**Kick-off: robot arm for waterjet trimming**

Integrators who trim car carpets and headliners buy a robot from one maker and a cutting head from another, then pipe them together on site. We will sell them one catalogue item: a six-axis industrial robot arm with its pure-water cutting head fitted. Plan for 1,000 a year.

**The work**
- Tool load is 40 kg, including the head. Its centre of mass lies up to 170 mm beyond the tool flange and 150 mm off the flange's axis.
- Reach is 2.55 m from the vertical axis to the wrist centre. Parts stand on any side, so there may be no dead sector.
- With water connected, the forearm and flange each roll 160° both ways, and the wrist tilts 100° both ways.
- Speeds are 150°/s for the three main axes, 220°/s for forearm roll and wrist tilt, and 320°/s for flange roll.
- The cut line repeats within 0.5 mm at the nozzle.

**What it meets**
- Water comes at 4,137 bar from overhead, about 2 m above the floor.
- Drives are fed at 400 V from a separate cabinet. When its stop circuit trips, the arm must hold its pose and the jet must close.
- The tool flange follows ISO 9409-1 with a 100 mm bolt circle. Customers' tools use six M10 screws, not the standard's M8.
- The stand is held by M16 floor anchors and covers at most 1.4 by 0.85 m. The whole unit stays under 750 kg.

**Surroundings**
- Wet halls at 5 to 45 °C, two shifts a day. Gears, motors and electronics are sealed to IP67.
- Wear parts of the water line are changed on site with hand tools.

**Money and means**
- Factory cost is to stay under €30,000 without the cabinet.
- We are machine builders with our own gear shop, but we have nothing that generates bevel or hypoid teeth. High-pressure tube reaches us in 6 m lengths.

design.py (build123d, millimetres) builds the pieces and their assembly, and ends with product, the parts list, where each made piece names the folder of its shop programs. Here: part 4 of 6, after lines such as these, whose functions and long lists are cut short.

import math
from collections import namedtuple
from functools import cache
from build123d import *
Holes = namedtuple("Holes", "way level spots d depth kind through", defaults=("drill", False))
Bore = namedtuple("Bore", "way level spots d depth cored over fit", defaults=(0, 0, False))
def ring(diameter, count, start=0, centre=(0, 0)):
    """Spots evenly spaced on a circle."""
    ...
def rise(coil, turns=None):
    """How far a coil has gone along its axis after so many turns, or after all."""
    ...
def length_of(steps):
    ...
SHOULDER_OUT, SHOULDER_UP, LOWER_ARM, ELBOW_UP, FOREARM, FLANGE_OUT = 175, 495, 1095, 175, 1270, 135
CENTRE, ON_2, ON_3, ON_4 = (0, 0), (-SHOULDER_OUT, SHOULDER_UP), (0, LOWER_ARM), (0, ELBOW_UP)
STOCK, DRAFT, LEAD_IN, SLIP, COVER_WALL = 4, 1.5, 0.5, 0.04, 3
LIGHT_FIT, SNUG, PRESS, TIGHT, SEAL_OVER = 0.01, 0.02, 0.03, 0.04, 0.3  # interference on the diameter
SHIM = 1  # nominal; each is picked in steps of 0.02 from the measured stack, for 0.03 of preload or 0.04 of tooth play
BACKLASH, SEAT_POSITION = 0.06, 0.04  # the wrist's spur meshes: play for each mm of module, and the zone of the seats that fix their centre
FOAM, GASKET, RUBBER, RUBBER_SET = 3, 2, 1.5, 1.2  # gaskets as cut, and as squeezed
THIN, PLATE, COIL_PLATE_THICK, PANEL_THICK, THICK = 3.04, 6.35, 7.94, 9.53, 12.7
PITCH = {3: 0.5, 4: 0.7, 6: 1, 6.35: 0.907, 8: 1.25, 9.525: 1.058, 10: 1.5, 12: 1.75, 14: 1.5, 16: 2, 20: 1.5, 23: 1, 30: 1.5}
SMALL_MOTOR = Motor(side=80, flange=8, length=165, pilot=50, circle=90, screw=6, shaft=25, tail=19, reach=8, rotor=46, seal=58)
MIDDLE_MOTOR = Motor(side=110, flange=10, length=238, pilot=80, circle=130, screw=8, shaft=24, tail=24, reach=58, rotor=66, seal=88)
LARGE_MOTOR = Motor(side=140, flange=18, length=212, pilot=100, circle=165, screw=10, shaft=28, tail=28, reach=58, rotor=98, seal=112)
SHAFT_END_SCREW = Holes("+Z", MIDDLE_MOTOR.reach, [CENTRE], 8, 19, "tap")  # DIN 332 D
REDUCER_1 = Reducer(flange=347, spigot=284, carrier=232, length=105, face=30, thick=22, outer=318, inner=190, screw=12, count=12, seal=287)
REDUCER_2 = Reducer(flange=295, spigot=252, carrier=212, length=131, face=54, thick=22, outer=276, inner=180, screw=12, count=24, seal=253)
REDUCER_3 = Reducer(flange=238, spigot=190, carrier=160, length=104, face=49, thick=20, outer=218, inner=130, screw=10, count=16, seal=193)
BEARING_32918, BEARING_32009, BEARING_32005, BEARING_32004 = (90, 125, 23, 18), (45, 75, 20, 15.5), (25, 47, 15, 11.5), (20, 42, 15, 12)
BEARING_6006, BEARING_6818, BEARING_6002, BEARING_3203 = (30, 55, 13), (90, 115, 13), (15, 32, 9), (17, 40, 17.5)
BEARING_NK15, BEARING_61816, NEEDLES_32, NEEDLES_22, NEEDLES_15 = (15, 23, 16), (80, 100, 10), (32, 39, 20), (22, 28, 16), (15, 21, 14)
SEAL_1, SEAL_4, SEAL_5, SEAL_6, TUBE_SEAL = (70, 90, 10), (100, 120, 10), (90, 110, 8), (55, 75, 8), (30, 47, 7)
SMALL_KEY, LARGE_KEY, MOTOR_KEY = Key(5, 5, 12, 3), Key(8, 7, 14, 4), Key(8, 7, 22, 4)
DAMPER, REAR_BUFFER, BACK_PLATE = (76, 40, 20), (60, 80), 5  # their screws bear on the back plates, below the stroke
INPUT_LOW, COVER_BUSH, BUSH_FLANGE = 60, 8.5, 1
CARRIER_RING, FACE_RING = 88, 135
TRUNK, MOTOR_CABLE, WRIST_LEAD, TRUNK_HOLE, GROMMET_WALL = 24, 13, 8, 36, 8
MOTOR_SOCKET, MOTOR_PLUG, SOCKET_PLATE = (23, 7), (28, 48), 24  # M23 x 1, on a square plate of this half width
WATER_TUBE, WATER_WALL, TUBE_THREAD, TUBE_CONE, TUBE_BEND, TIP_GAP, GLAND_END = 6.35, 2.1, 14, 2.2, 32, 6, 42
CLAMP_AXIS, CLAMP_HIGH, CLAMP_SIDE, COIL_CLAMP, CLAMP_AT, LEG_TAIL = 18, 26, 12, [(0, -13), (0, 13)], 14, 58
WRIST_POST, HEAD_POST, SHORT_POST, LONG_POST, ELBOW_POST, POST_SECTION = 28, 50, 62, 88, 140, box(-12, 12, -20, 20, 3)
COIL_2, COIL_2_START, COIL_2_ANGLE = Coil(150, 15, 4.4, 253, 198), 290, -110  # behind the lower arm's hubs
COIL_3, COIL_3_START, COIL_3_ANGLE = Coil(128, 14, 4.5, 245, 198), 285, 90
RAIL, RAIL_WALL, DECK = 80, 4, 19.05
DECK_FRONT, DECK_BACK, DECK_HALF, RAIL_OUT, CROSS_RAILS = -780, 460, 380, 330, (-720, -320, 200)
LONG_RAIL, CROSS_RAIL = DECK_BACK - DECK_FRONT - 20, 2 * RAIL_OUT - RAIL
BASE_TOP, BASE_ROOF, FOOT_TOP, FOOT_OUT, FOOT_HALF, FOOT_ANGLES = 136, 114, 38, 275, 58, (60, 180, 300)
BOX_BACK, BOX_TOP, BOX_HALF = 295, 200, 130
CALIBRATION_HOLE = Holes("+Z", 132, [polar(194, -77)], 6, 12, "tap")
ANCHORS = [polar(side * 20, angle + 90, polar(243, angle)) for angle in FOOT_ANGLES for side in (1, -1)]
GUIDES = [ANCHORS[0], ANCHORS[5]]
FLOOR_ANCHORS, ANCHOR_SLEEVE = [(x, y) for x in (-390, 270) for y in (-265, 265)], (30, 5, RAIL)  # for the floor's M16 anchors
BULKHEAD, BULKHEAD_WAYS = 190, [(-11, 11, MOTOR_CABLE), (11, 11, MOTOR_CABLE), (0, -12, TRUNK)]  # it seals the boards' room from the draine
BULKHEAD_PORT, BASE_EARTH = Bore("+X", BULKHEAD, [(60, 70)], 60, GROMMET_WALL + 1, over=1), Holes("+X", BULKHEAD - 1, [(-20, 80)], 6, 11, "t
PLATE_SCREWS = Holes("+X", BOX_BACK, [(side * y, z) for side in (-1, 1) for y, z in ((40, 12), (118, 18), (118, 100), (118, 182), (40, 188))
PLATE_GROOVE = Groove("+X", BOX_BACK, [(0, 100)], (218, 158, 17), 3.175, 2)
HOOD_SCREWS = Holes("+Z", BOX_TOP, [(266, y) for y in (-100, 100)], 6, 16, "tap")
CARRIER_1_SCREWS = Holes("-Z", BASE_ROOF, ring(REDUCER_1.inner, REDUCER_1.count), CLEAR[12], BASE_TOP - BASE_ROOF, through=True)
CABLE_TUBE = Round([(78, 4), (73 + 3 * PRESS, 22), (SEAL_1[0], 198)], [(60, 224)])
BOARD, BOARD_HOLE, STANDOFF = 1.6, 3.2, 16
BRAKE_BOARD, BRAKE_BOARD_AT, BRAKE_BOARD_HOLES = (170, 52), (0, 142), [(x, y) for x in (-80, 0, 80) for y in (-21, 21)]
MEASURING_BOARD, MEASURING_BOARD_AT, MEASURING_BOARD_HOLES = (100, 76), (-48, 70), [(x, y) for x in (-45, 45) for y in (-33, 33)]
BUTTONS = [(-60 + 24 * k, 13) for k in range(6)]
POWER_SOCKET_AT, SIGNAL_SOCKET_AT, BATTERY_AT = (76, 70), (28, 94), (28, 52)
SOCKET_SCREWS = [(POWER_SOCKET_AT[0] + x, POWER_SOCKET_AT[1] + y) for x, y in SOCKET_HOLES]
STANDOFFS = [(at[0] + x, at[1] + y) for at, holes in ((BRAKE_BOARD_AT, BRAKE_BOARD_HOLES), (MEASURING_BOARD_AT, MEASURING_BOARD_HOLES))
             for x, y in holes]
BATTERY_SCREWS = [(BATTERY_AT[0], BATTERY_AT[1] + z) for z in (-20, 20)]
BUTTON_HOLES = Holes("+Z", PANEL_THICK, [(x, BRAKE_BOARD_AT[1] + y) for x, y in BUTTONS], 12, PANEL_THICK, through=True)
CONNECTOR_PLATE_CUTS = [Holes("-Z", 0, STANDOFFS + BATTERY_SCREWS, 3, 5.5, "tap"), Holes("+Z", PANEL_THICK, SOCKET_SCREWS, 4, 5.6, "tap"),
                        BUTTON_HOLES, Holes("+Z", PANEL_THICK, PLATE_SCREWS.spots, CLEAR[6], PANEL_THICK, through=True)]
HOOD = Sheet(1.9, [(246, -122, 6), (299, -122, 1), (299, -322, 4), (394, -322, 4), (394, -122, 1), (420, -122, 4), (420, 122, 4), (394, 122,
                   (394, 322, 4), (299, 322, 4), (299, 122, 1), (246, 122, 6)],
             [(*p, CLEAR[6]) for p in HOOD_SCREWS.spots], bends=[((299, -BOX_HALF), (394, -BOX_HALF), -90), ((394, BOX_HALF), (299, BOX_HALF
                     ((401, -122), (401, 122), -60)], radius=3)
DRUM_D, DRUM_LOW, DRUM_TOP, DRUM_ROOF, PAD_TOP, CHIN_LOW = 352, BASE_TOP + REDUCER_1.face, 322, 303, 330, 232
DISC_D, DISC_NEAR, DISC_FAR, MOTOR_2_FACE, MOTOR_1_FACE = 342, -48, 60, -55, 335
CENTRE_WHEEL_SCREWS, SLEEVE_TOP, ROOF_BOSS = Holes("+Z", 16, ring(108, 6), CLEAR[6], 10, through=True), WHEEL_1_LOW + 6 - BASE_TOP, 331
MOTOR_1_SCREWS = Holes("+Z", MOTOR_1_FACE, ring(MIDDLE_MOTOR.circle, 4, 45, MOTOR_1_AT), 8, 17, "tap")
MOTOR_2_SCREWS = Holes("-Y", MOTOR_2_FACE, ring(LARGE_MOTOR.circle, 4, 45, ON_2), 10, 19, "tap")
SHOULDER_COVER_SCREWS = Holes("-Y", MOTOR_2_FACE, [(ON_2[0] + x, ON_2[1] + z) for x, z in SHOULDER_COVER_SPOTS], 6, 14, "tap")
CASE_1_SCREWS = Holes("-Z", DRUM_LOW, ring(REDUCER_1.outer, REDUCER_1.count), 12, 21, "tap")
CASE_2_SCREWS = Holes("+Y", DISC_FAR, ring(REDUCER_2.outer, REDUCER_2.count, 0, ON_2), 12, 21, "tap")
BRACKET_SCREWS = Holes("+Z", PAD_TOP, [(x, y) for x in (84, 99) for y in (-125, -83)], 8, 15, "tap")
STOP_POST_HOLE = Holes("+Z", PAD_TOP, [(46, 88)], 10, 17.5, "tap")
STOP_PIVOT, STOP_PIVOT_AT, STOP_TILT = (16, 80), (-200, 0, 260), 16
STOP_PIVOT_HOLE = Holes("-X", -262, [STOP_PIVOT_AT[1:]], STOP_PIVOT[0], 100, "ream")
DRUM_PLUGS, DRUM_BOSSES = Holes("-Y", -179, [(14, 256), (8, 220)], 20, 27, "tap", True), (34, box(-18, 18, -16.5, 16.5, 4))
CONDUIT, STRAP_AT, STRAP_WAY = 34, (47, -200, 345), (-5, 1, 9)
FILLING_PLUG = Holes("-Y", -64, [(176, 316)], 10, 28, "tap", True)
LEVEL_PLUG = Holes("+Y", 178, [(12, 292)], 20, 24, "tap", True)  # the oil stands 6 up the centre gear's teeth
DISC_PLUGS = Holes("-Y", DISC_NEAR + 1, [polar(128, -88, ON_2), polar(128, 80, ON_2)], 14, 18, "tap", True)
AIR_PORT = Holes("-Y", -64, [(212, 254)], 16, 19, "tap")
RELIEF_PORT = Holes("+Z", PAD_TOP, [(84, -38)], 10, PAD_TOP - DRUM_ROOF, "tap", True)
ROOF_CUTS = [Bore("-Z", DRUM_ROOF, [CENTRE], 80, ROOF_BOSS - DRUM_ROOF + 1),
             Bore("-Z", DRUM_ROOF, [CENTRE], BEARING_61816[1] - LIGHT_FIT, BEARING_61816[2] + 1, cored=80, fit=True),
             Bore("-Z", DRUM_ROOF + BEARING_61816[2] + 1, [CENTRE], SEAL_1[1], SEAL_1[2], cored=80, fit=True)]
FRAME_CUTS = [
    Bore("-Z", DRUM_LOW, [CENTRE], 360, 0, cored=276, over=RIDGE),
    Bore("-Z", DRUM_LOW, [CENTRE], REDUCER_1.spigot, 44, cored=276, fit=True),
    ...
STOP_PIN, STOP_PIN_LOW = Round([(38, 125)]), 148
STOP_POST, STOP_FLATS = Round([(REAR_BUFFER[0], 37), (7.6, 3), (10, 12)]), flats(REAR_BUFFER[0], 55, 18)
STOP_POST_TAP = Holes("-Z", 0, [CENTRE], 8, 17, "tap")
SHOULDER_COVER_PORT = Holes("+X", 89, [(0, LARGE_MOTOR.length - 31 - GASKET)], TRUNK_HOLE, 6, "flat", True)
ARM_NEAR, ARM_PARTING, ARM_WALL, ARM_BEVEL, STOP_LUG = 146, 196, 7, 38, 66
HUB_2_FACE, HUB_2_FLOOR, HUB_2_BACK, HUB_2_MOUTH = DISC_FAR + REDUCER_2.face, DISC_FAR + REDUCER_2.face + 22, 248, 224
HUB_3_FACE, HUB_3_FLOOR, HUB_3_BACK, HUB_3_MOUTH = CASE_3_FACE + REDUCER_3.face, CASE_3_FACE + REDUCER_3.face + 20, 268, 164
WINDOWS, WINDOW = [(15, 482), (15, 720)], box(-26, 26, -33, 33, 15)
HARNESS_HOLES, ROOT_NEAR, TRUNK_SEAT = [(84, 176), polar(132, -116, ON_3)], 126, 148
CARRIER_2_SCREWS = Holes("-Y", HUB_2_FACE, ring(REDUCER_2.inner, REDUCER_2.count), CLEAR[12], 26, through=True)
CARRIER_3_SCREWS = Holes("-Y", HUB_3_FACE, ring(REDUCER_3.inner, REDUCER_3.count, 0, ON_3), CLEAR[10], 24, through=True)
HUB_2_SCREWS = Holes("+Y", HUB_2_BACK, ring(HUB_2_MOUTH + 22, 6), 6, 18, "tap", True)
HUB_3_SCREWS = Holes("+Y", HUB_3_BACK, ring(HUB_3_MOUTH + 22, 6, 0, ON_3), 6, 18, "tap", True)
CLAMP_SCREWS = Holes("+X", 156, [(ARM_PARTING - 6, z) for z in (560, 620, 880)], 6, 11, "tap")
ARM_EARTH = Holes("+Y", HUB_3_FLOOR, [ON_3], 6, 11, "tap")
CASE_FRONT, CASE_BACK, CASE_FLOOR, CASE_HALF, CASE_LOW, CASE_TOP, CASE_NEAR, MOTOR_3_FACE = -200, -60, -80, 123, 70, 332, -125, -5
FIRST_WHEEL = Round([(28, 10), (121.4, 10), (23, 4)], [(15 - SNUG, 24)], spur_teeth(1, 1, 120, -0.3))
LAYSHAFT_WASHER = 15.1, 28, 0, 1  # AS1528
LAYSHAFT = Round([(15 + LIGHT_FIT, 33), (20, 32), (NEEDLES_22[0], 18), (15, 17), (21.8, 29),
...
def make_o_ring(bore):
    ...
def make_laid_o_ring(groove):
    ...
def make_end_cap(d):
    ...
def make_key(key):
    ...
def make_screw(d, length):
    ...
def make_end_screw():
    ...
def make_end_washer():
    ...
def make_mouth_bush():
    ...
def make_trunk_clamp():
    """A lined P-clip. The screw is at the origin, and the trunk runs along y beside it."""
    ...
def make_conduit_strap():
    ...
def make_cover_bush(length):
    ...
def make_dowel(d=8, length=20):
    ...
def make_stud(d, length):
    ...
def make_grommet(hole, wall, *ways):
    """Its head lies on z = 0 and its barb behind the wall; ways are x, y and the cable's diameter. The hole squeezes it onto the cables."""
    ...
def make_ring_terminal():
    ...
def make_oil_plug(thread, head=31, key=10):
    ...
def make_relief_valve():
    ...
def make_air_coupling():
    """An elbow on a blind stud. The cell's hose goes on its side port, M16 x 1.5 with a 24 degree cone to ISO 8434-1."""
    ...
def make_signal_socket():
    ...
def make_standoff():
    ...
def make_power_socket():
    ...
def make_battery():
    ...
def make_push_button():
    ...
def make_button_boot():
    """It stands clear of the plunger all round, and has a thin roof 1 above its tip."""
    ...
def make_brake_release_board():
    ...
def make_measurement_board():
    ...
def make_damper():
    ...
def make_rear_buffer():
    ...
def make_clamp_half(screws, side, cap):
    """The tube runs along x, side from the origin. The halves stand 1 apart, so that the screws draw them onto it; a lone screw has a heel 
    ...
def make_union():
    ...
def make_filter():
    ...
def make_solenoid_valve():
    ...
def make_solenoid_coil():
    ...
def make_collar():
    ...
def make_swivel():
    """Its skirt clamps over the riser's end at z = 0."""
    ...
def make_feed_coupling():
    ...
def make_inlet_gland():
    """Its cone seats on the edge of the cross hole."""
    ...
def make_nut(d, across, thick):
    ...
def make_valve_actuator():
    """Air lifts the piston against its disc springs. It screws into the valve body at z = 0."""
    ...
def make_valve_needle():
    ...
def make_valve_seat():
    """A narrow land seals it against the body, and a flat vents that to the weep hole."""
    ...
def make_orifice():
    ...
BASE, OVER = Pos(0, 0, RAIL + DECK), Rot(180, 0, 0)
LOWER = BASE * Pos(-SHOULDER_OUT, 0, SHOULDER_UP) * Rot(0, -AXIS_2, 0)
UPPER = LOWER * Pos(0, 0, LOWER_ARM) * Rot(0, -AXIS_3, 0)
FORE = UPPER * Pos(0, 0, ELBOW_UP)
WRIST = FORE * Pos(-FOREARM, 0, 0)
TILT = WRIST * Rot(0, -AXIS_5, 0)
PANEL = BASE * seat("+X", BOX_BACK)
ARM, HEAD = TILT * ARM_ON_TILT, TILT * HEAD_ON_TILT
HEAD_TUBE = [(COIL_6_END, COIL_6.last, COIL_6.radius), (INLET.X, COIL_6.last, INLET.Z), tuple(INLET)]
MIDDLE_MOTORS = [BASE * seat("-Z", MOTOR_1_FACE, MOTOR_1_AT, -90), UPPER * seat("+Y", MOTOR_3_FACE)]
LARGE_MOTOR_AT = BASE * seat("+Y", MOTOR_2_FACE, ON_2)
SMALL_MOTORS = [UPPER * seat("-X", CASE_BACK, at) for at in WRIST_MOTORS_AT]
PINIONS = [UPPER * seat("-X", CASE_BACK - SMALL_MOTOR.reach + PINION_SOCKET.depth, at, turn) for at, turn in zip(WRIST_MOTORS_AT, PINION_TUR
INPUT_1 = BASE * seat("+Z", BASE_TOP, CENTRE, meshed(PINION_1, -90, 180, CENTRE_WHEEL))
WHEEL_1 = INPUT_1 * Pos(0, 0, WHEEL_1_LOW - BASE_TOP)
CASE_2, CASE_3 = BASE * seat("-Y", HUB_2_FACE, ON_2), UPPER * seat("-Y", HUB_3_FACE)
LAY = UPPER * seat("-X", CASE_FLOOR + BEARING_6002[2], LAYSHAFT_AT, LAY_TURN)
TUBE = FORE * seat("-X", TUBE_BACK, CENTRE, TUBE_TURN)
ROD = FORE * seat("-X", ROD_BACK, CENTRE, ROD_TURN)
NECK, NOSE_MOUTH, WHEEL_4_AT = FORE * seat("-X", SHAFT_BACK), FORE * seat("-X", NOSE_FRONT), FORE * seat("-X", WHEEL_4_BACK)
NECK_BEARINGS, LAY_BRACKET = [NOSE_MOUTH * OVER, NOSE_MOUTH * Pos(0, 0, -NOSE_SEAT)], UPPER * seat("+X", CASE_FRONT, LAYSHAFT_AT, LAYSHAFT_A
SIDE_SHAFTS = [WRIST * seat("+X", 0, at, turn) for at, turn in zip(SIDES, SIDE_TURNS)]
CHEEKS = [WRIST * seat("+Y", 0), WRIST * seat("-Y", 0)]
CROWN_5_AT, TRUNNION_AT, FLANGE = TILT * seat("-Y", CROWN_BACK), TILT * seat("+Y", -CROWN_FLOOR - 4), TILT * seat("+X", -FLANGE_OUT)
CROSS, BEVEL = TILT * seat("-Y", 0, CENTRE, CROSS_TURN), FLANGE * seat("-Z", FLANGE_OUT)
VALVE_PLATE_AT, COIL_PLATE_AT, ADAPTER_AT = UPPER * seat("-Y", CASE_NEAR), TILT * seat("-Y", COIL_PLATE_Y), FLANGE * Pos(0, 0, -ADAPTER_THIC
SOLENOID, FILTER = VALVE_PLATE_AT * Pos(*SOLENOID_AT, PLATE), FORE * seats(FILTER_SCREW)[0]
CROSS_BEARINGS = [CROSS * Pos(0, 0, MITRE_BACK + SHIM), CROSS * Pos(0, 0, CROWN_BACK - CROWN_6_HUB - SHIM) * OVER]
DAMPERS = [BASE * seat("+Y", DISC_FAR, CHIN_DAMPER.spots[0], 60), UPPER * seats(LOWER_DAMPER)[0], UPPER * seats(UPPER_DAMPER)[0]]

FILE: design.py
BUFFER_AT = BASE * seats(STOP_POST_HOLE, STOP_POST.outer[0][1])[0]
COILS = [(COIL_2, BASE * seat("+Y", COIL_2_START, ON_2, COIL_2_ANGLE)), (COIL_3, UPPER * seat("+Y", COIL_3_START, CENTRE, COIL_3_ANGLE)),
         (COIL_4, FORE * seat("-X", COIL_4_START, CENTRE, 180)), (COIL_5, WRIST * seat("-Y", COIL_5_START)),
         (COIL_6, TILT * seat("-X", COIL_6_START, CENTRE, 180))]
# The coils' legs, each along x from its winding, with its length
LEGS = [leg for size, place in COILS for leg in (
    (place * Pos(size.radius, 0) * Rot(0, 0, -90), size.first),
    (place * Rot(0, 0, 360 * size.turns) * Pos(size.radius, 0, rise(size)) * Rot(0, 0, 90), size.last))]
# For each leg: how far out its clamp stands, how that is rolled about it, its post, and the next corner of the line
LEG_ENDS = [(COIL_2.first - LEG_TAIL, 0, LONG_POST, BASE * Pos(FRAME_TUBE[-2])), (COIL_2.last - LEG_TAIL, 0, LONG_POST, LOWER * Pos(LOWER_ARM_TUBE[1])),
            (COIL_3.first - LEG_TAIL, 0, ELBOW_POST, UPPER * Pos(HOUSING_TUBE[1])), (COIL_3.last - LEG_TAIL, 0, SHORT_POST, LOWER * Pos(LOWER_ARM_TUBE[-2])),
            (CLAMP_AT, -90, 0, UPPER * Pos(HOUSING_TUBE[1])), (CLAMP_AT, 90, SHORT_POST, FORE * Pos(FILTER_INLET_TUBE[1])),
            (CLAMP_AT, 0, WRIST_POST, FORE * Pos(FILTER_OUTLET_TUBE[-2])), (CLAMP_AT, 180, 0, TILT * Pos(TILT_TUBE[1])),
            (CLAMP_AT, 0, HEAD_POST, TILT * Pos(TILT_TUBE[-2])), (CLAMP_AT, 90, LONG_POST, TILT * Pos(HEAD_TUBE[1]))]
COIL_CLAMPS = [leg * Pos(out, 0) * Rot(roll, 0, 0) * Pos(0, 0, -CLAMP_AXIS) for (leg, _), (out, roll, *_) in zip(LEGS, LEG_ENDS)]
UNIONS = [Plane(middle, leg.position - middle, (leg.position - middle).cross(onward.position - middle)).location
          for (leg, length), (*_, onward) in zip(LEGS, LEG_ENDS) for middle in [(leg * Pos(length, 0)).position]]
RISER_BRACKET_AT = BASE * seat("+X", RISER_BRACKET_X)
CLAMPS = [*[LOWER * place * Rot(0, 0, 90) for place in seats(CLAMP_SCREWS)], RISER_BRACKET_AT * seats(RISER_BRACKET_CUTS[0])[0]]
TRUNK_CLAMP_AT, LEAD_SEAL_AT = BASE * seat("-X", RISER_BRACKET_X, TRUNK_CLAMP, 42), UPPER * Pos(LEAD_WAY_AT) * Rot(DRAFT, 0, 0)
PIVOT, MOTOR_PLUG_AT = BASE * Pos(STOP_PIVOT_AT), LARGE_MOTOR_AT * motor_socket(LARGE_MOTOR) * Pos(0, 0, 1)
GROMMETS = [LOWER * seat("-Y", ROOT_NEAR, HARNESS_HOLES[0]), LOWER * seat("-Y", TRUNK_SEAT, HARNESS_HOLES[1]), UPPER * seats(HARNESS_PORT)[0]]
COVER_BUSHES = [frame * place for frame, holes in ((UPPER, ELBOW_COVER_SCREWS), (UPPER, REAR_COVER_SCREWS), (BASE, SHOULDER_COVER_SCREWS))
                for place in seats(holes)]
SHOULDER_COVER_AT, EARTHS = BASE * seat("-Y", MOTOR_2_FACE - GASKET, ON_2), [BASE * seats(BASE_EARTH)[0], LOWER * seats(ARM_EARTH)[0]]


def up(place, z):
    return place * Pos(0, 0, z)


def screws(frame, holes, lift, d, length):
    return [frame * place * make_screw(d, length) for place in seats(holes, lift)]


def placed(piece, *places):
    return [place * piece for place in places]


def keys(frame, keyseats, key):
    return placed(make_key(key), *[frame * place for place in seats(keyseats, -key.sunk)])


def on_posts(length):
    """The coil clamps that stand on posts of this length."""
    return [place for place, (_, _, under, _) in zip(COIL_CLAMPS, LEG_ENDS) if under == length]


def clamp_tops(under, lift=0):
    return [place * Pos(*spot, CLAMP_HIGH + lift) for place in on_posts(under) for spot in COIL_CLAMP]


def clamp_screws(under, length):
    return placed(make_screw(6, length), *clamp_tops(under))


def shims(bore, outside, *places):
    return placed(washer(bore + 0.1, outside, 0, SHIM), *places)


if __name__ == "__main__":
    assembly = Compound(children=[
        Pos(0, 0, RAIL) * make_platform_deck(),  # Platform deck-1
        *placed(make_long_rail(), *[seat("+X", DECK_FRONT + 10, (y, RAIL / 2)) for y in (-RAIL_OUT, RAIL_OUT)]),  # Long rail
        *placed(make_cross_rail(), *[seat("+Y", -CROSS_RAIL / 2, (x, RAIL / 2)) for x in CROSS_RAILS]),  # Cross rail
        *placed(make_anchor_sleeve(), *[Pos(x, y) for x, y in FLOOR_ANCHORS]),  # Anchor sleeve
        *placed(make_guide_sleeve(), *[BASE * Pos(x, y, -4) for x, y in GUIDES]),  # Guide sleeve
        BASE * make_base(),  # Base-1
        *placed(washer(17, 30, 0, 3), *[BASE * Pos(x, y, FOOT_TOP) for x, y in ANCHORS]),  # Foot washer
        *placed(make_screw(16, 60), *[BASE * Pos(x, y, FOOT_TOP + 3) for x, y in ANCHORS]),  # Foot bolt
        up(BASE, BASE_ROOF - 4) * make_cable_tube(),  # Cable tube-1
        up(BASE, BASE_ROOF - 4 + length_of(CABLE_TUBE.outer)) * make_mouth_bush(),  # Mouth bush-1
        *screws(BASE, CALIBRATION_HOLE, 0, 6, 10),  # Calibration hole screw
        BASE * seats(BULKHEAD_PORT)[0] * make_grommet(BULKHEAD_PORT.d, GROMMET_WALL, *BULKHEAD_WAYS),  # Bulkhead grommet-1
        *placed(make_ring_terminal(), *EARTHS),  # Earth terminal
        *placed(make_screw(6, 10), *[up(place, 1) for place in EARTHS]),  # Earth screw
        BASE * seats(PLATE_GROOVE, -PLATE_GROOVE.depth / 2)[0] * make_laid_o_ring(PLATE_GROOVE),  # Plate O-ring-1
        PANEL * make_connector_plate(),  # Connector plate-1
        *screws(BASE, PLATE_SCREWS, PANEL_THICK, 6, 20),  # Connector plate screw
        *placed(make_standoff(), *[PANEL * seat("-Z", 0, spot) for spot in STANDOFFS]),  # Standoff
        PANEL * Pos(*BRAKE_BOARD_AT, -STANDOFF - BOARD) * make_brake_release_board(),  # Brake release board-1
        *placed(make_push_button(), *[PANEL * Pos(*BRAKE_BOARD_AT) * Pos(x, y, -STANDOFF) for x, y in BUTTONS]),  # Brake release button
        *placed(make_button_boot(), *[PANEL * place for place in seats(BUTTON_HOLES)]),  # Button boot
        PANEL * Pos(*MEASURING_BOARD_AT, -STANDOFF - BOARD) * make_measurement_board(),  # Measurement board-1
        *placed(make_screw(3, 8), *[PANEL * seat("-Z", -STANDOFF - BOARD, spot) for spot in STANDOFFS]),  # Board screw
        PANEL * seat("-Z", 0, BATTERY_AT) * make_battery(),  # Backup battery-1
        *placed(make_screw(3, 8), *[PANEL * seat("-Z", -4, spot) for spot in BATTERY_SCREWS]),  # Battery screw
        PANEL * Pos(*POWER_SOCKET_AT, PANEL_THICK) * make_power_socket(),  # Power socket-1
        *placed(make_screw(4, 10), *[PANEL * Pos(*spot, PANEL_THICK + 5) for spot in SOCKET_SCREWS]),  # Socket screw
        PANEL * Pos(*SIGNAL_SOCKET_AT, PANEL_THICK) * make_signal_socket(),  # Signal socket-1
        PANEL * seat("-Z", 0, SIGNAL_SOCKET_AT) * make_nut(20, 24, 3),  # Socket nut-1
        up(BASE, BOX_TOP) * make_connector_hood(),  # Connector hood-1
        *screws(BASE, HOOD_SCREWS, HOOD.thickness, 6, 16),  # Hood screw

        up(BASE, BASE_TOP) * make_reducer_carrier(REDUCER_1, 100),  # Reducer 1 carrier-1
        up(BASE, BASE_TOP) * make_reducer_case(REDUCER_1),  # Reducer 1 case-1
        INPUT_1 * make_hollow_input(),  # Reducer 1 input-1
        up(BASE, DRUM_LOW - 1.2) * make_o_ring(REDUCER_1.seal),  # Reducer 1 O-ring-1
        up(BASE, BASE_TOP + 1.2) * make_o_ring(CARRIER_RING),  # Carrier O-ring-1
        *screws(BASE, CARRIER_1_SCREWS, 0, 12, 40),  # Carrier 1 screw
        *screws(BASE, CASE_1_SCREWS, REDUCER_1.thick, 12, 40),  # Case 1 screw
        WHEEL_1 * make_centre_gear(),  # Centre gear-1
        *screws(WHEEL_1, CENTRE_WHEEL_SCREWS, 0, 6, 20),  # Centre gear screw
        up(MIDDLE_MOTORS[0], MIDDLE_MOTOR.reach) * OVER * make_axis_1_pinion(),  # Axis 1 pinion-1
        BASE * make_frame(),  # Frame-1
        up(BASE, DRUM_ROOF) * make_inner_ring(*BEARING_61816),  # Centre gear bearing inner-1
        up(BASE, DRUM_ROOF) * make_outer_ring(*BEARING_61816),  # Centre gear bearing outer-1
        up(BASE, ROOF_CUTS[2].level + SEAL_1[2]) * OVER * make_lip_seal(*SEAL_1),  # Axis 1 seal-1

        up(PIVOT, STOP_PIN_LOW - STOP_PIVOT_AT[2]) * make_stop_pin(),  # Stop pin-1
        BASE * seats(STOP_PIVOT_HOLE, 1 - STOP_PIVOT_HOLE.depth)[0] * make_dowel(*STOP_PIVOT),  # Stop pin pivot-1
        BUFFER_AT * OVER * make_stop_post(),  # Stop post-1
        BUFFER_AT * make_rear_buffer(),  # Rear buffer-1
        *placed(make_damper(), *DAMPERS),  # Damper
        *placed(make_screw(8, 20), *[up(place, BACK_PLATE) for place in (*DAMPERS, BUFFER_AT)]),  # Damper screw
        *placed(make_oil_plug(20), *[BASE * seats(holes)[0] for holes in (DRUM_PLUGS, LEVEL_PLUG)]),  # Axis 1 oil plug
        BASE * seats(DRUM_PLUGS)[1] * make_oil_plug(20),  # Axis 1 drain plug-1
        BASE * seats(FILLING_PLUG)[0] * make_oil_plug(10, 16, 5),  # Filling plug-1
        BASE * seats(DISC_PLUGS)[0] * make_oil_plug(14),  # Axis 2 oil plug-1
        BASE * seats(DISC_PLUGS)[1] * make_oil_plug(14),  # Axis 2 filling plug-1
        BASE * seats(RELIEF_PORT)[0] * make_relief_valve(),  # Relief valve-1
        BASE * seats(AIR_PORT)[0] * make_air_coupling(),  # Air coupling-1
        BASE * Plane(STRAP_AT, Vector(0, 1, 0).cross(Vector(STRAP_WAY)), STRAP_WAY).location * make_conduit_strap(),  # Conduit strap-1
        *placed(make_motor_stator(MIDDLE_MOTOR), *MIDDLE_MOTORS),  # Middle motor stator
        *placed(make_motor_rotor(MIDDLE_MOTOR), *MIDDLE_MOTORS),  # Middle motor rotor
        *placed(make_motor_brake(MIDDLE_MOTOR), *MIDDLE_MOTORS),  # Middle motor brake
        *placed(make_motor_resolver(MIDDLE_MOTOR), *MIDDLE_MOTORS),  # Middle motor resolver
        *placed(make_o_ring(MIDDLE_MOTOR.seal), *[up(place, -1.2) for place in MIDDLE_MOTORS]),  # Middle motor O-ring
        *screws(BASE, MOTOR_1_SCREWS, MIDDLE_MOTOR.flange, 8, 25),  # Motor 1 screw

        CASE_2 * make_reducer_case(REDUCER_2),  # Reducer 2 case-1
        LOWER * seat("-Y", HUB_2_FACE) * make_reducer_carrier(REDUCER_2, 44),  # Reducer 2 carrier-1
        CASE_2 * make_input_gear(LARGE_MOTOR, HUB_2_FACE - MOTOR_2_FACE),  # Reducer 2 input-1
        up(CASE_2, REDUCER_2.face - 1.2) * make_o_ring(REDUCER_2.seal),  # Reducer 2 O-ring-1
        *screws(BASE, CASE_2_SCREWS, REDUCER_2.thick, 12, 40),  # Case 2 screw
        LARGE_MOTOR_AT * make_motor_stator(LARGE_MOTOR),  # Large motor stator-1
        LARGE_MOTOR_AT * make_motor_rotor(LARGE_MOTOR),  # Large motor rotor-1
        LARGE_MOTOR_AT * make_motor_brake(LARGE_MOTOR),  # Large motor brake-1
        LARGE_MOTOR_AT * make_motor_resolver(LARGE_MOTOR),  # Large motor resolver-1
        up(LARGE_MOTOR_AT, -1.2) * make_o_ring(LARGE_MOTOR.seal),  # Large motor O-ring-1
        *screws(BASE, MOTOR_2_SCREWS, LARGE_MOTOR.flange, 10, 35),  # Motor 2 screw
        BASE * seat("-Y", MOTOR_2_FACE, ON_2) * make_shoulder_gasket(),  # Shoulder gasket-1
        SHOULDER_COVER_AT * make_shoulder_cover(),  # Shoulder cover-1
        SHOULDER_COVER_AT * seats(SHOULDER_COVER_PORT, -1)[0] * make_grommet(TRUNK_HOLE, COVER_WALL, (0, 0, MOTOR_PLUG[0])),  # Motor cable grommet-1
        MOTOR_PLUG_AT * make_motor_plug(),  # Motor plug-1
        *screws(BASE, SHOULDER_COVER_SCREWS, GASKET + COVER_WALL + BUSH_FLANGE, 6, 16),  # Shoulder cover screw
        LOWER * make_lower_arm(),  # Lower arm-1
        *placed(make_screw(12, 40), *[LOWER * seat("+Y", HUB_2_FLOOR, spot) for spot in CARRIER_2_SCREWS.spots]),  # Carrier 2 screw
        *placed(make_screw(10, 35), *[LOWER * seat("+Y", HUB_3_FLOOR, spot) for spot in CARRIER_3_SCREWS.spots]),  # Carrier 3 screw
        LOWER * seat("+Y", HUB_2_BACK) * make_shoulder_hub_cover(),  # Shoulder hub cover-1
        LOWER * seat("+Y", HUB_3_BACK, ON_3) * make_elbow_hub_cover(),  # Elbow hub cover-1
        *(screws(LOWER, HUB_2_SCREWS, THIN, 6, 16) + screws(LOWER, HUB_3_SCREWS, THIN, 6, 16)),  # Hub cover screw
        *placed(make_window_plug(), *[LOWER * seat("-Y", ARM_NEAR, spot) for spot in WINDOWS]),  # Window plug
        *placed(make_grommet(TRUNK_HOLE, GROMMET_WALL, (0, 0, TRUNK)), *GROMMETS),  # Trunk grommet
        *placed(make_clamp_half([CENTRE], CLAMP_SIDE, False), *CLAMPS),  # Tube clamp
        *placed(make_clamp_half([CENTRE], CLAMP_SIDE, True), *CLAMPS),  # Tube clamp cap
        *placed(make_screw(6, 35), *[up(place, CLAMP_HIGH) for place in CLAMPS]),  # Tube clamp screw
        TRUNK_CLAMP_AT * make_trunk_clamp(),  # Trunk clamp-1
        up(TRUNK_CLAMP_AT, 3) * make_screw(6, 16),  # Trunk clamp screw-1

        LOWER * seat("-Y", HUB_3_FACE, ON_3) * make_reducer_carrier(REDUCER_3, 44),  # Reducer 3 carrier-1
        CASE_3 * make_reducer_case(REDUCER_3),  # Reducer 3 case-1
        CASE_3 * make_input_gear(MIDDLE_MOTOR, HUB_3_FACE - MOTOR_3_FACE),  # Reducer 3 input-1
        *[screw for place in (LARGE_MOTOR_AT, MIDDLE_MOTORS[1]) for screw in screws(place, SHAFT_END_SCREW, 10, 8, 25)],  # Input gear screw
        up(CASE_3, REDUCER_3.face - 1.2) * make_o_ring(REDUCER_3.seal),  # Reducer 3 O-ring-1
        *screws(UPPER, CASE_3_SCREWS, REDUCER_3.thick, 10, 45),  # Case 3 screw
        UPPER * make_arm_housing(),  # Arm housing-1
        *placed(make_oil_plug(10, 16, 5), *[UPPER * place for place in seats(AXIS_3_PLUGS)]),  # Axis 3 oil plug
        *screws(UPPER, MOTOR_3_SCREWS, MIDDLE_MOTOR.flange, 8, 25),  # Motor 3 screw
        UPPER * seat("-Y", CASE_NEAR) * make_elbow_gasket(),  # Elbow gasket-1
        UPPER * seat("-Y", CASE_NEAR - GASKET) * make_elbow_cover(),  # Elbow cover-1
        *screws(UPPER, ELBOW_COVER_SCREWS, GASKET + COVER_WALL + BUSH_FLANGE, 6, 16),  # Elbow cover screw
        *placed(make_motor_stator(SMALL_MOTOR), *SMALL_MOTORS),  # Small motor stator
        *placed(make_motor_rotor(SMALL_MOTOR), *SMALL_MOTORS),  # Small motor rotor
        *placed(make_motor_brake(SMALL_MOTOR), *SMALL_MOTORS),  # Small motor brake
        *placed(make_motor_resolver(SMALL_MOTOR), *SMALL_MOTORS),  # Small motor resolver
        *placed(make_o_ring(SMALL_MOTOR.seal), *[up(place, -1.2) for place in SMALL_MOTORS]),  # Small motor O-ring
        *screws(UPPER, WRIST_MOTOR_SCREWS, SMALL_MOTOR.flange, 6, 20),  # Small motor screw
        UPPER * seat("+X", CASE_BACK) * make_rear_gasket(),  # Rear gasket-1
        LEAD_SEAL_AT * make_lead_seal(),  # Lead seal-1
        UPPER * seat("+X", CASE_BACK + GASKET) * make_rear_cover(),  # Rear cover-1
        *screws(UPPER, REAR_COVER_SCREWS, GASKET + COVER_WALL + BUSH_FLANGE, 6, 16),  # Rear cover screw
        *placed(make_cover_bush(GASKET + COVER_WALL), *COVER_BUSHES),  # Cover bush

        PINIONS[0] * make_axis_4_pinion(),  # Axis 4 pinion-1
        PINIONS[1] * make_axis_5_pinion(),  # Axis 5 pinion-1
        PINIONS[2] * make_axis_6_pinion(),  # Axis 6 pinion-1
        LAY * make_layshaft(),  # Layshaft-1
        *keys(LAY, LAYSHAFT_KEYS, SMALL_KEY),  # Layshaft key
        LAY * make_inner_ring(*BEARING_6002),  # Layshaft bearing inner-1
        LAY * make_outer_ring(*BEARING_6002),  # Layshaft bearing outer-1
        up(LAY, length_of(LAYSHAFT.outer[:-1])) * washer(*LAYSHAFT_WASHER),  # Layshaft thrust washer-1
        up(LAY, length_of(LAYSHAFT.outer)) * OVER * make_needle_bearing(*BEARING_NK15),  # Nose needle bearing-1
        LAY_BRACKET * make_layshaft_bracket(),  # Layshaft bracket-1
        up(LAY_BRACKET, BRACKET_HIGH) * OVER * make_needle_bearing(*NEEDLES_22),  # Layshaft needle bearing-1
        *placed(make_dowel(), *[UPPER * place for place in seats(BRACKET_DOWEL_HOLES, -BRACKET_DOWEL_HOLES.depth)]),  # Layshaft bracket dowel
        *screws(LAY_BRACKET, BRACKET_BOLTS, 0, 10, 80),  # Layshaft bracket screw
        *placed(make_first_stage_gear(), up(LAY, 33) * OVER, up(ROD, CLIP_END)),  # First stage gear
        up(TUBE, TUBE_BACK - WHEEL_5_BACK) * make_axis_5_gear(),  # Axis 5 gear-1
        WHEEL_4_AT * make_axis_4_gear(),  # Axis 4 gear-1
        *screws(WHEEL_4_AT, WHEEL_4_SCREWS, 0, 8, 65),  # Axis 4 gear screw
        UPPER * make_gear_case_nose(),  # Gear case nose-1
        *placed(make_dowel(), *[UPPER * seat("-X", CASE_FRONT + 10, spot) for spot in NOSE_DOWELS]),  # Nose dowel
        *placed(make_screw(8, 40), *[UPPER * seat("-X", CASE_FRONT - NOSE_FLANGE, spot) for spot in NOSE_SPOTS]),  # Nose screw
        *placed(make_cone(*BEARING_32918), *NECK_BEARINGS),  # Axis 4 bearing inner
        *placed(make_cup(*BEARING_32918), *NECK_BEARINGS),  # Axis 4 bearing outer
        *shims(90, 98, up(NOSE_MOUTH, -NOSE_SEAT - SHIM), *[up(place, CROWN_FLOOR) for place in CHEEKS]),  # Preload shim
        *placed(make_o_ring(FACE_RING), up(NOSE_MOUTH, -1.15), FORE * seat("+X", FOREARM_BACK - 1.15)),  # Face O-ring
        NOSE_MOUTH * make_bearing_retainer(),  # Bearing retainer-1
        up(NOSE_MOUTH, 14) * OVER * make_lip_seal(*SEAL_4),  # Axis 4 seal-1
        *screws(UPPER, RETAINER_SCREWS, 7.5, 6, 20),  # Retainer screw
        NECK * make_tubular_shaft(),  # Tubular shaft-1
        FORE * make_forearm(),  # Forearm-1
        *placed(make_dowel(), *[FORE * seat("+X", FOREARM_BACK - 10, spot) for spot in JOINT_DOWELS]),  # Forearm dowel
        *placed(make_screw(8, 30), *[FORE * seat("+X", FOREARM_BACK + 10, spot) for spot in JOINT_SPOTS]),  # Forearm screw
        TUBE * make_drive_tube(),  # Drive tube-1
        *keys(TUBE, TUBE_KEYS, SMALL_KEY),  # Drive tube key
        *placed(make_inner_ring(*BEARING_6006), WHEEL_4_AT, FORE * seat("+X", FOREARM_FRONT)),  # Drive tube bearing inner
        *placed(make_outer_ring(*BEARING_6006), WHEEL_4_AT, FORE * seat("+X", FOREARM_FRONT)),  # Drive tube bearing outer
        *placed(make_lip_seal(*TUBE_SEAL), FORE * seat("-X", FOREARM_FRONT + 21), up(WHEEL_4_AT, 21) * OVER),  # Drive tube seal
        ROD * make_drive_rod(),  # Drive rod-1
        *keys(ROD, ROD_KEYS, SMALL_KEY),  # Drive rod key
        *placed(make_circlip(15), up(ROD, CLIP_END) * OVER, up(ROD, CLIP_END + length_of(FIRST_WHEEL.outer))),  # Drive rod circlip
        *placed(make_circlip(30), up(TUBE, WHEEL_5_GRIP) * OVER, up(TUBE, WHEEL_5_END), WHEEL_4_AT * OVER),  # Drive tube circlip
        *shims(15, 22, up(ROD, ROD_SHIM_AT)),  # Rod shim
        *placed(washer(15.1, 28, 0, THRUST_WASHER), up(ROD, ROD_SHIM_AT + SHIM), up(ROD, ROD_LENGTH - ROD_GRIP) * OVER),  # Thrust washer
        *placed(make_needle_bearing(*NEEDLES_15), TUBE, up(TUBE, TUBE_LENGTH - NEEDLES_15[2])),  # Drive rod needle bearing
        up(TUBE, TUBE_GEAR_END) * OVER * make_tube_gear(),  # Tube gear-1
        up(ROD, ROD_LENGTH - length_of(ROD_GEAR.outer)) * make_rod_gear(),  # Rod gear-1

        WRIST * make_wrist_housing(),  # Wrist housing-1
        *placed(make_oil_plug(14), UPPER * seats(GEAR_CASE_PLUG)[0], WRIST * seats(WRIST_PLUG)[0]),  # Wrist oil plug
        *placed(make_oil_plug(10, 16, 5), *[WRIST * seats(plug)[0] for plug in WRIST_SIDE_PLUGS]),  # Wrist side plug
        FORE * seat("+X", FOREARM_FRONT + 1) * make_laid_o_ring(WRIST_GROOVE),  # Wrist O-ring-1
        *placed(make_dowel(), *[WRIST * seat("+X", WRIST_BACK - 10, spot) for spot in WRIST_DOWELS]),  # Wrist dowel
        *placed(washer(10.5, 20, 0, 2), *[WRIST * seat("-X", WRIST_SEAT, spot) for spot in WRIST_SPOTS]),  # Wrist washer
        *placed(make_screw(10, 55), *[WRIST * seat("-X", WRIST_SEAT - 2, spot) for spot in WRIST_SPOTS]),  # Wrist screw
        *placed(make_pinion_shaft(), *[up(place, SIDE_SHAFT_TIP) for place in SIDE_SHAFTS]),  # Pinion shaft
        *[key for place in SIDE_SHAFTS for key in keys(up(place, SIDE_SHAFT_TIP), SIDE_KEYS, SMALL_KEY)],  # Pinion shaft key
        *placed(make_needle_bearing(*NEEDLES_32), *[up(place, NEEDLES_AT) for place in SIDE_SHAFTS]),  # Pinion needle bearing
        *placed(make_inner_ring(*BEARING_3203), *[up(place, GEAR_FLOOR) * OVER for place in SIDE_SHAFTS]),  # Pinion bearing inner
        *placed(make_outer_ring(*BEARING_3203), *[up(place, GEAR_FLOOR) * OVER for place in SIDE_SHAFTS]),  # Pinion bearing outer
        WRIST * seat("+X", GEAR_FLOOR) * make_bearing_plate(),  # Bearing plate-1
        *screws(WRIST, BEARING_PLATE_SCREWS, THIN, 4, 12),  # Bearing plate screw
        *placed(make_side_gear(), up(SIDE_SHAFTS[0], GEAR_FLOOR + length_of(SIDE_GEAR.outer)) * OVER, up(SIDE_SHAFTS[1], GEAR_FLOOR)),  # Side gear
        *placed(make_lip_seal(*SEAL_5), *[up(place, CROWN_FLOOR - BEARING_6818[2] - SEAL_5[2]) for place in CHEEKS]),  # Axis 5 seal
        *placed(make_inner_ring(*BEARING_6818), *[up(place, CROWN_FLOOR) * OVER for place in CHEEKS]),  # Axis 5 bearing inner
        *placed(make_outer_ring(*BEARING_6818), *[up(place, CROWN_FLOOR) * OVER for place in CHEEKS]),  # Axis 5 bearing outer
        *placed(make_wrist_gasket(), *[up(place, CHEEK_FACE) for place in CHEEKS]),  # Wrist gasket
        *placed(make_wrist_cover(), *[up(place, CHEEK_FACE + RUBBER_SET) for place in CHEEKS]),  # Wrist cover
        *[screw for place in CHEEKS for screw in screws(up(place, CHEEK_FACE + RUBBER_SET), WRIST_COVER_HOLES, 0, 6, 20)],  # Wrist cover screw
        TILT * make_tilt_housing(),  # Tilt housing-1
        CROWN_5_AT * make_axis_5_crown_gear(),  # Axis 5 crown gear-1
        CROWN_5_AT * seats(CROWN_5_CUTS[2], -8)[0] * make_dowel(6, 16),  # Crown gear dowel-1
        *screws(CROWN_5_AT, CROWN_5_CUTS[1], 0, 6, 40),  # Crown gear screw
        TRUNNION_AT * make_trunnion(),  # Trunnion-1
        *screws(TRUNNION_AT, TRUNNION_SCREWS, 0, 6, 40),  # Trunnion screw
        CROSS * make_cross_shaft(),  # Cross shaft-1
        *keys(CROSS, CROSS_KEYS, LARGE_KEY),  # Cross shaft key
        *placed(make_cone(*BEARING_32005), *CROSS_BEARINGS),  # Cross shaft bearing inner
        *placed(make_cup(*BEARING_32005), *CROSS_BEARINGS),  # Cross shaft bearing outer
        up(CROSS_BEARINGS[0], BEARING_32005[2]) * make_cone_spacer(),  # Cone spacer-1
        *shims(25, 32, *[up(place, -SHIM) for place in CROSS_BEARINGS]),  # Mesh shim
        up(CROSS, CROWN_BACK) * OVER * make_axis_6_crown_gear(),  # Axis 6 crown gear-1
        up(CROSS, CROWN_BACK + 7) * make_end_washer(),  # Cross shaft washer-1
        up(CROSS, CROWN_BACK + 7) * make_end_screw(),  # Cross shaft screw-1
        BEVEL * make_bevel_gear(),  # Bevel gear-1
        FLANGE * make_tool_flange(),  # Tool flange-1
        BEVEL * seats(BEVEL_PIN, -BEVEL_PIN.depth)[0] * make_dowel(BEVEL_PIN.d, BEVEL_PIN.depth),  # Bevel gear pin-1
        *shims(20, 26, up(FLANGE, length_of(FLANGE_SHAFT.outer[:-1]))),  # Flange shim
        up(FLANGE, FLANGE_OUT - TILT_NOSE) * make_lip_seal(*SEAL_6),  # Axis 6 seal-1
        up(FLANGE, 33) * make_cone(*BEARING_32009),  # Axis 6 front bearing inner-1
        up(FLANGE, 33) * make_cup(*BEARING_32009),  # Axis 6 front bearing outer-1
        up(FLANGE, 190) * OVER * make_cone(*BEARING_32004),  # Axis 6 rear bearing inner-1
        up(FLANGE, 190) * OVER * make_cup(*BEARING_32004),  # Axis 6 rear bearing outer-1
        up(FLANGE, 190) * washer(8.4, 24, 0, 2),  # Preload washer-1
        up(FLANGE, 192) * make_screw(8, 25),  # Preload screw-1
        TILT * seat("+X", TILT_TAIL) * make_end_cap(BEARING_32004[1]),  # End cap-1

        ADAPTER_AT * make_head_adapter(),  # Head adapter-1
        FLANGE * seats(TOOL_DOWEL, -10)[0] * make_dowel(),  # Tool dowel-1
        *screws(ADAPTER_AT, ADAPTER_CUTS[0], 0, 10, 30),  # Tool screw
        ARM * make_head_arm(),  # Head arm-1
        HEAD * make_valve_body(),  # Valve body-1
        up(HEAD, VALVE_BODY.outer[0][1] + HEAD_PLATE) * make_nut(30, 46, 12),  # Head nut-1
        HEAD * make_valve_actuator(),  # Valve actuator-1
        HEAD * make_valve_needle(),  # Valve needle-1
        HEAD * washer(NEEDLE, CHAMBER + 2 * SEAL_OVER, STEM_SEAL_AT, STEM_SEAL_AT + 6),  # Needle seal-1
        up(HEAD, VALVE_SEAT) * make_valve_seat(),  # Valve seat-1
        HEAD * seats(INLET_PORT)[0] * make_inlet_gland(),  # Inlet gland-1
        up(HEAD, NOZZLE_SEAT) * make_nozzle_tube(),  # Nozzle tube-1
        up(HEAD, ORIFICE_AT) * make_orifice(),  # Orifice-1
        up(HEAD, ORIFICE_AT - NUT_THREAD) * make_nozzle_nut(),  # Nozzle nut-1
        RISER_BRACKET_AT * make_riser_bracket(),  # Riser bracket-1
        *screws(BASE, BRACKET_SCREWS, THICK, 8, 25),  # Riser bracket screw
        BASE * Pos(*RISER_AT, SOCKET_LOW) * make_riser_socket(),  # Riser socket-1
        BASE * Pos(*RISER_AT, RISER_LOW) * make_riser(),  # Riser-1
        *placed(make_collar(), *[BASE * seat("+Z", z, RISER_AT, -90) for z in (SOCKET_LOW - COLLAR[1], SOCKET_TOP)]),  # Riser collar
        BASE * Pos(*RISER_AT, RISER_TOP) * make_swivel(),  # Feed swivel-1
        BASE * Pos(*RISER_AT, FEED_LOW) * make_feed_tube(),  # Feed tube-1
        BASE * Pos(FRAME_TUBE[0]) * make_feed_coupling(),  # Feed coupling-1
        VALVE_PLATE_AT * make_valve_plate(),  # Valve plate-1
        *screws(UPPER, VALVE_PLATE_SCREWS, PLATE, 6, 16),  # Valve plate screw
        SOLENOID * make_solenoid_valve(),  # Solenoid valve-1
        SOLENOID * make_solenoid_coil(),  # Solenoid coil-1
        *placed(make_screw(6, 35), *[SOLENOID * Pos(*spot, BLOCK_HIGH) for spot in SOLENOID_HOLES]),  # Solenoid screw
        FILTER * make_filter(),  # Inline filter-1
        up(FILTER, BLOCK_HIGH) * make_screw(6, 35),  # Filter screw-1
        *placed(make_wrist_post(), *[up(place, -WRIST_POST) for place in on_posts(WRIST_POST)]),  # Wrist post
        *placed(make_head_post(), *[up(place, -HEAD_POST) for place in on_posts(HEAD_POST)]),  # Head post

        *placed(make_short_post(), *[up(place, -SHORT_POST) for place in on_posts(SHORT_POST)]),  # Short post
        *placed(make_long_post(), *[up(place, -LONG_POST) for place in on_posts(LONG_POST)]),  # Long post
        *placed(make_elbow_post(), *[up(place, -ELBOW_POST) for place in on_posts(ELBOW_POST)]),  # Elbow post
        *placed(make_clamp_half(COIL_CLAMP, 0, False), *COIL_CLAMPS),  # Coil clamp
        *placed(make_clamp_half(COIL_CLAMP, 0, True), *COIL_CLAMPS),  # Coil clamp cap
        *clamp_screws(0, 35),  # Coil clamp screw
        *clamp_screws(WRIST_POST, 70),  # Wrist post screw
        *clamp_screws(HEAD_POST, 90),  # Head post screw
        *clamp_screws(SHORT_POST, 100),  # Short post screw
        *clamp_screws(LONG_POST, 130),  # Long post screw
        *placed(make_stud(6, 190), *clamp_tops(ELBOW_POST, 10)),  # Elbow post stud
        *placed(make_nut(6, 10, 5.2), *clamp_tops(ELBOW_POST)),  # Elbow post nut
        *placed(make_union(), *UNIONS),  # Union
        COIL_PLATE_AT * make_coil_plate(),  # Coil plate-1
        *screws(TILT, COIL_PLATE_SCREWS, COIL_PLATE_THICK, 6, 20),  # Coil plate screw
        COILS[0][1] * make_shoulder_coil(),  # Shoulder coil-1
        COILS[1][1] * make_elbow_coil(),  # Elbow coil-1
        COILS[2][1] * make_forearm_coil(),  # Forearm coil-1
        COILS[3][1] * make_wrist_coil(),  # Wrist coil-1
        COILS[4][1] * make_head_coil(),  # Head coil-1
        BASE * make_frame_tube(),  # Frame tube-1
        LOWER * make_lower_arm_tube(),  # Lower arm tube-1
        UPPER * make_housing_tube(),  # Housing tube-1
        FORE * make_filter_inlet_tube(),  # Filter inlet tube-1
        FORE * make_filter_outlet_tube(),  # Filter outlet tube-1
        TILT * make_tilt_tube(),  # Tilt tube-1
        TILT * make_head_tube(),  # Head tube-1
    ])

    WHITE, STEEL, STAINLESS, BLACK = "#ebe9e6 paint", "steel", "stainless steel", "black rubber"
    IRON = "ductile iron"
    ALUMINIUM = "aluminium A356"  # solution-treated and aged to T6 at the foundry
    GEAR_STEEL = "case-hardening steel 16MnCr5"
    SHAFT_STEEL = "alloy steel 42CrMo4"
    S235 = "mild steel S235"
    S304 = "stainless steel 304"
    S316 = "stainless steel 316"
    X, Y, Z = Vector(1, 0, 0), Vector(0, 1, 0), Vector(0, 0, 1)
    RATIO_1, RATIO_2, RATIO_3 = 34.86, 162, 156

    def at(frame, *point):
        return list((frame * Pos(*point)).position)

    def toward(frame, way):
        return list((frame * Pos(way)).position - frame.position)

    def each(name, last, first=1):
        return [f"{name}-{k}" for k in range(first, last + 1)]

    def one(names, number=1):
        return [f"{name}-{number}" for name in names.split(", ")]

    def tapped(*cuts):
        return [{"male": False, "d": cut.d, "pitch": PITCH[cut.d], "from": at(place, 0, 0, 0), "to": at(place, 0, 0, -cut.depth)}
                for cut in cuts if isinstance(cut, Holes) and cut.kind in ("tap", "port") for place in seats(cut)]

    def fitted(cuts, dowels=None, *located):
        """The located seats fix the centres of gears: they are placed from a joint's face and its two dowel holes."""
        features = [{"at": at(place, 0, 0, 0), "d": cut.d, "size": "H7", **({"position": SEAT_POSITION} if cut in (dowels, *located) else {})}
                    for cut in cuts if cut in (dowels, *located) or isinstance(cut, Bore) and cut.fit for place in seats(cut, -cut.depth / 2)]
        datums = dowels and [at(seats(dowels)[0], dowels.d / 2 + 1, 0, 0), *[at(place, dowels.d / 2, 0, 0) for place in seats(dowels, -dowels.depth / 2)]]
        return {"general": "ISO 2768-mK", "features": features, **({"datums": datums} if datums else {})}

    def cut_to_length(radius, start, end):
        """Within what the rod's shims take up."""
        return {"general": "ISO 2768-mK", "datums": [[-radius, 0, start]], "features": [{"at": [-radius, 0, end], "place": 0.2}]}

    def male(d, start, end, place=Pos()):
        return [{"male": True, "d": d, "pitch": PITCH[d], "from": at(place, 0, 0, start), "to": at(place, 0, 0, end)}]

    def collar_threads(*ports, d=WATER_TUBE):
        """On a tube's ends; a port is a fitting's middle, with z along the tube."""
        return [thread for port in ports for thread in male(d, TIP_GAP + TUBE_CONE, TIP_GAP + TUBE_THREAD, port)]

    def collars(*ports, d=WATER_TUBE):
        return [{**thread, "male": False} for port in ports for thread in male(d, TIP_GAP + TUBE_THREAD - 0.5, TIP_GAP + 4.5, port)]

    def coil_ends(size):
        return collar_threads(seat("+Y", -size.first, (size.radius, 0)), Rot(0, 0, 360 * size.turns) * seat("-Y", size.last, (size.radius, rise(size))))

    def tube_ends(corners):
        return collar_threads(*[Plane(a, z_dir=Vector(b) - Vector(a)).location for a, b in (corners[:2], corners[:-3:-1])])

    def made(names, material, finish, **more):
        return {name: {"folder": name.lower().replace(" ", "_"), "material": material, "finish": finish, **more} for name in names.split(", ")}

    def bought(names, what, grams=None, finish=STEEL, material="steel", **more):
        return {name: {"bought": what, "finish": finish, "material": material, **({"grams": grams} if grams else {}), **more}
                for name in names.split(", ")}

    def standard(names, what, finish="zinc steel"):
        return {name: {"bought": what, "finish": finish} for name in names.split(", ")}

    def bearing(name, what):
        return bought(f"{name} inner, {name} outer", what)

    def motor(size, what, grams, threads=()):
        parts = zip(("stator", "rotor", "brake", "resolver"), grams, (WHITE, STEEL, "blackened steel", "copper"),
                    (list(threads), [] if size == "Small" else tapped(SHAFT_END_SCREW), [], []))
        return {name: piece for part, mass, finish, holes in parts
                for name, piece in bought(f"{size} motor {part}", what, mass, finish, threads=holes).items()}

    def reducer(axis, sizes, what, grams, threads=()):
        parts = zip(("case", "carrier", "input"), grams, (WHITE, STEEL, STEEL),
                    ([], tapped(Holes("-Z", 0, ring(sizes.inner, sizes.count), sizes.screw, 22, "tap")), list(threads)))
        return {name: piece for part, mass, finish, holes in parts for name, piece in bought(f"Reducer {axis} {part}", what, mass, finish,
                threads=holes).items()}

    def seal(name, size):
        return bought(name, "radial shaft lip seal {} x {} x {} with dust lip".format(*size), None, BLACK, "rubber FKM")

    pieces = {
        **made("Platform deck, Long rail, Cross rail, Anchor sleeve", S235, "#d5d7de paint"),
        **made("Base, Lower arm, Tilt housing", IRON, WHITE),
        **made("Frame", IRON, WHITE, threads=tapped(*FRAME_CUTS)),
        **made("Gear case nose, Forearm", ALUMINIUM, WHITE),
        **made("Arm housing", ALUMINIUM, WHITE, threads=tapped(*ARM_HOUSING_CUTS)),
        **made("Wrist housing", ALUMINIUM, WHITE, threads=tapped(*WRIST_HOUSING_CUTS)),
        **made("Tubular shaft", IRON, WHITE, threads=tapped(*TUBULAR_SHAFT_CUTS)),
        **made("Wrist cover, Bearing retainer", "aluminium 6061-T6", WHITE),
        **made("Shoulder cover, Elbow cover, Rear cover", "PC-ABS V0", "#ebe9e6 plastic"),
        **made("Window plug, Lead seal, Wrist gasket", "rubber NBR", BLACK),
        **made("Shoulder gasket, Elbow gasket, Rear gasket", "foam", BLACK),  # the covers keep off splashes; the motors and their plugs are sealed themselves
        **made("Connector plate", "aluminium 5052-H32", WHITE, threads=tapped(*CONNECTOR_PLATE_CUTS)),
        **made("Shoulder hub cover, Elbow hub cover", "steel DC01", WHITE),
        **made("Connector hood", "steel DC01", "black paint"),
        **made("Bearing plate", "steel DC01", "zinc steel"),
        **made("Brake release board, Measurement board", "FR4", "green plastic"),
        **made("Guide sleeve", "steel C45", "blackened steel"),
        **made("Layshaft bracket, Cone spacer", "steel C45", STEEL),
        **made("Cable tube", "steel C45", "nickel"),
        **made("Stop pin", SHAFT_STEEL, "zinc steel"),
        **made("Stop post", "steel C45", "zinc steel", threads=male(10, length_of(STOP_POST.outer[:2]), length_of(STOP_POST.outer)) + tapped(STOP_POST_TAP)),
        **made("Centre gear, Axis 1 pinion, Axis 4 pinion, Axis 5 pinion, Axis 6 pinion, Layshaft, First stage gear, Axis 4 gear, Axis 5 gear",
               GEAR_STEEL, STEEL),
        **made("Tube gear, Rod gear, Side gear, Pinion shaft, Axis 5 crown gear, Axis 6 crown gear, Bevel gear, Cross shaft", GEAR_STEEL, STEEL),
        **made("Drive tube", SHAFT_STEEL, STEEL),
        **made("Trunnion", SHAFT_STEEL, "chrome"),
        **made("Tool flange", SHAFT_STEEL, "nickel"),
        **made("Drive rod", "hardened shaft steel", STEEL),
        **made("Head adapter, Riser, Valve plate", S304, STAINLESS),
        **made("Riser bracket", S235, WHITE),
        **made("Riser socket", "structural steel S355", WHITE),
        **made("Coil plate", "aluminium 5052-H32", "aluminium"),
        **made("Head arm", S304, STAINLESS, threads=tapped(HEAD_ARM_TAP)),
        **made("Wrist post, Head post, Short post, Long post, Elbow post", "aluminium 6063-T6", "aluminium"),
        **made("Valve body", "stainless steel 420", STAINLESS, threads=male(30, 53, 65) + tapped(*VALVE_BODY_CUTS)),
        **made("Nozzle tube", S316, STAINLESS, threads=male(14, 12, 30) + male(14, 192, 210.8)),
        **made("Nozzle nut", S316, STAINLESS, threads=tapped(*NOZZLE_NUT_CUTS)),
        **made("Feed tube", S316, STAINLESS, threads=collar_threads(seat("+Z", -TIP_GAP), seat("-Z", FEED[2] + TIP_GAP), d=FEED_TUBE)),
        **made("Shoulder coil", S316, STAINLESS, threads=coil_ends(COIL_2)),
        **made("Elbow coil", S316, STAINLESS, threads=coil_ends(COIL_3)),
        **made("Forearm coil", S316, STAINLESS, threads=coil_ends(COIL_4)),
        **made("Wrist coil", S316, STAINLESS, threads=coil_ends(COIL_5)),
        **made("Head coil", S316, STAINLESS, threads=coil_ends(COIL_6)),
        **made("Frame tube", S316, STAINLESS, threads=tube_ends(FRAME_TUBE)),
        **made("Lower arm tube", S316, STAINLESS, threads=tube_ends(LOWER_ARM_TUBE)),
        **made("Housing tube", S316, STAINLESS, threads=tube_ends(HOUSING_TUBE)),
        **made("Filter inlet tube", S316, STAINLESS, threads=tube_ends(FILTER_INLET_TUBE)),
        **made("Filter outlet tube", S316, STAINLESS, threads=tube_ends(FILTER_OUTLET_TUBE)),
        **made("Tilt tube", S316, STAINLESS, threads=tube_ends(TILT_TUBE)),
        **made("Head tube", S316, STAINLESS, threads=tube_ends(HEAD_TUBE)),
        **motor("Small", "IP67 AC servo motor 400 V 1.2 kW, 3.2 N m, peak 10 N m, 5000 rpm, with resolver and 24 V brake 4.5 N m",
                (2700, 800, 500, 100)),
        **motor("Middle", "IP67 AC servo motor 400 V 3.5 kW, 14 N m, peak 38 N m, 5000 rpm, with resolver and 24 V brake 18 N m",
                (7000, 2600, 1200, 200)),
        **motor("Large", "IP67 AC servo motor 400 V 5.5 kW, 26 N m, peak 60 N m, 5000 rpm, with resolver and 24 V brake 32 N m",
                (10200, 4500, 2100, 200), male(MOTOR_SOCKET[0], 1, MOTOR_SOCKET[1], motor_socket(LARGE_MOTOR))),
        **reducer(1, REDUCER_1, "hollow cycloidal reducer RV-200C class, 34.86:1, 1960 N m, with main bearings 8820 N m", (24000, 26000, 2000),
                  tapped(Holes("+Z", SLEEVE_TOP, CENTRE_WHEEL_SCREWS.spots, 6, 12, "tap"))),
        **reducer(2, REDUCER_2, "cycloidal reducer RV-380N class, 162:1, 3724 N m, with main bearings 7050 N m", (17000, 26300, 1000)),
        **reducer(3, REDUCER_3, "cycloidal reducer RV-160N class, 156:1, 1600 N m, with main bearings 4000 N m", (8500, 12900, 700)),
        **bearing("Layshaft bearing", "BEARING 6002"),
        **bearing("Centre gear bearing", "ball bearing 61816, 80 x 100 x 10"),
        **bearing("Cross shaft bearing", "tapered roller bearing 32005, 25 x 47 x 15"),
        **bearing("Drive tube bearing", "ball bearing 6006, 30 x 55 x 13"),
        **bearing("Pinion bearing", "double-row angular contact bearing 3203, 17 x 40 x 17.5"),
        **bearing("Axis 4 bearing", "tapered roller bearing 32918, 90 x 125 x 23"),
        **bearing("Axis 5 bearing", "angular contact bearing 71818, 90 x 115 x 13"),
        **bearing("Axis 6 front bearing", "tapered roller bearing 32009, 45 x 75 x 20"),
        **bearing("Axis 6 rear bearing", "tapered roller bearing 32004, 20 x 42 x 15"),
        **bought("Drive rod needle bearing", "drawn cup needle bearing HK1514-RS, sealed"),
        **bought("Layshaft needle bearing", "drawn cup needle bearing HK2216"),
        **bought("Nose needle bearing", "needle roller bearing NK15/16 without inner ring, 15 x 23 x 16"),
        **bought("Layshaft thrust washer", "hardened thrust washer AS1528, 15 x 28 x 1"),
        **bought("Pinion needle bearing", "drawn cup needle bearing HK3220"),
        **seal("Axis 1 seal", SEAL_1), **seal("Axis 4 seal", SEAL_4), **seal("Axis 5 seal", SEAL_5), **seal("Axis 6 seal", SEAL_6),
        **seal("Drive tube seal", TUBE_SEAL),
        **bought("End cap", "sealing end cap 42 x 7", None, BLACK, "rubber NBR"),
        **bought("Wrist O-ring", "NBR O-ring 156 x 2.5, laid in an oval groove", None, BLACK, "rubber NBR"),
        **bought("Plate O-ring", "NBR O-ring 227 x 2.5, laid in an oblong groove", None, BLACK, "rubber NBR"),
        **{f"Reducer {axis} O-ring": {"bought": f"ORING {sizes.seal}x3"} for axis, sizes in enumerate((REDUCER_1, REDUCER_2, REDUCER_3), 1)},
        **{f"{size} motor O-ring": {"bought": f"ORING {sizes.seal}x3"}
           for size, sizes in (("Small", SMALL_MOTOR), ("Middle", MIDDLE_MOTOR), ("Large", LARGE_MOTOR))},
        **{f"{name} O-ring": {"bought": f"ORING {bore}x3"} for name, bore in (("Carrier", CARRIER_RING), ("Face", FACE_RING))},
        **bought("Trunk grommet", "split cable grommet, hole 36, cable 24", None, BLACK, "rubber NBR"),
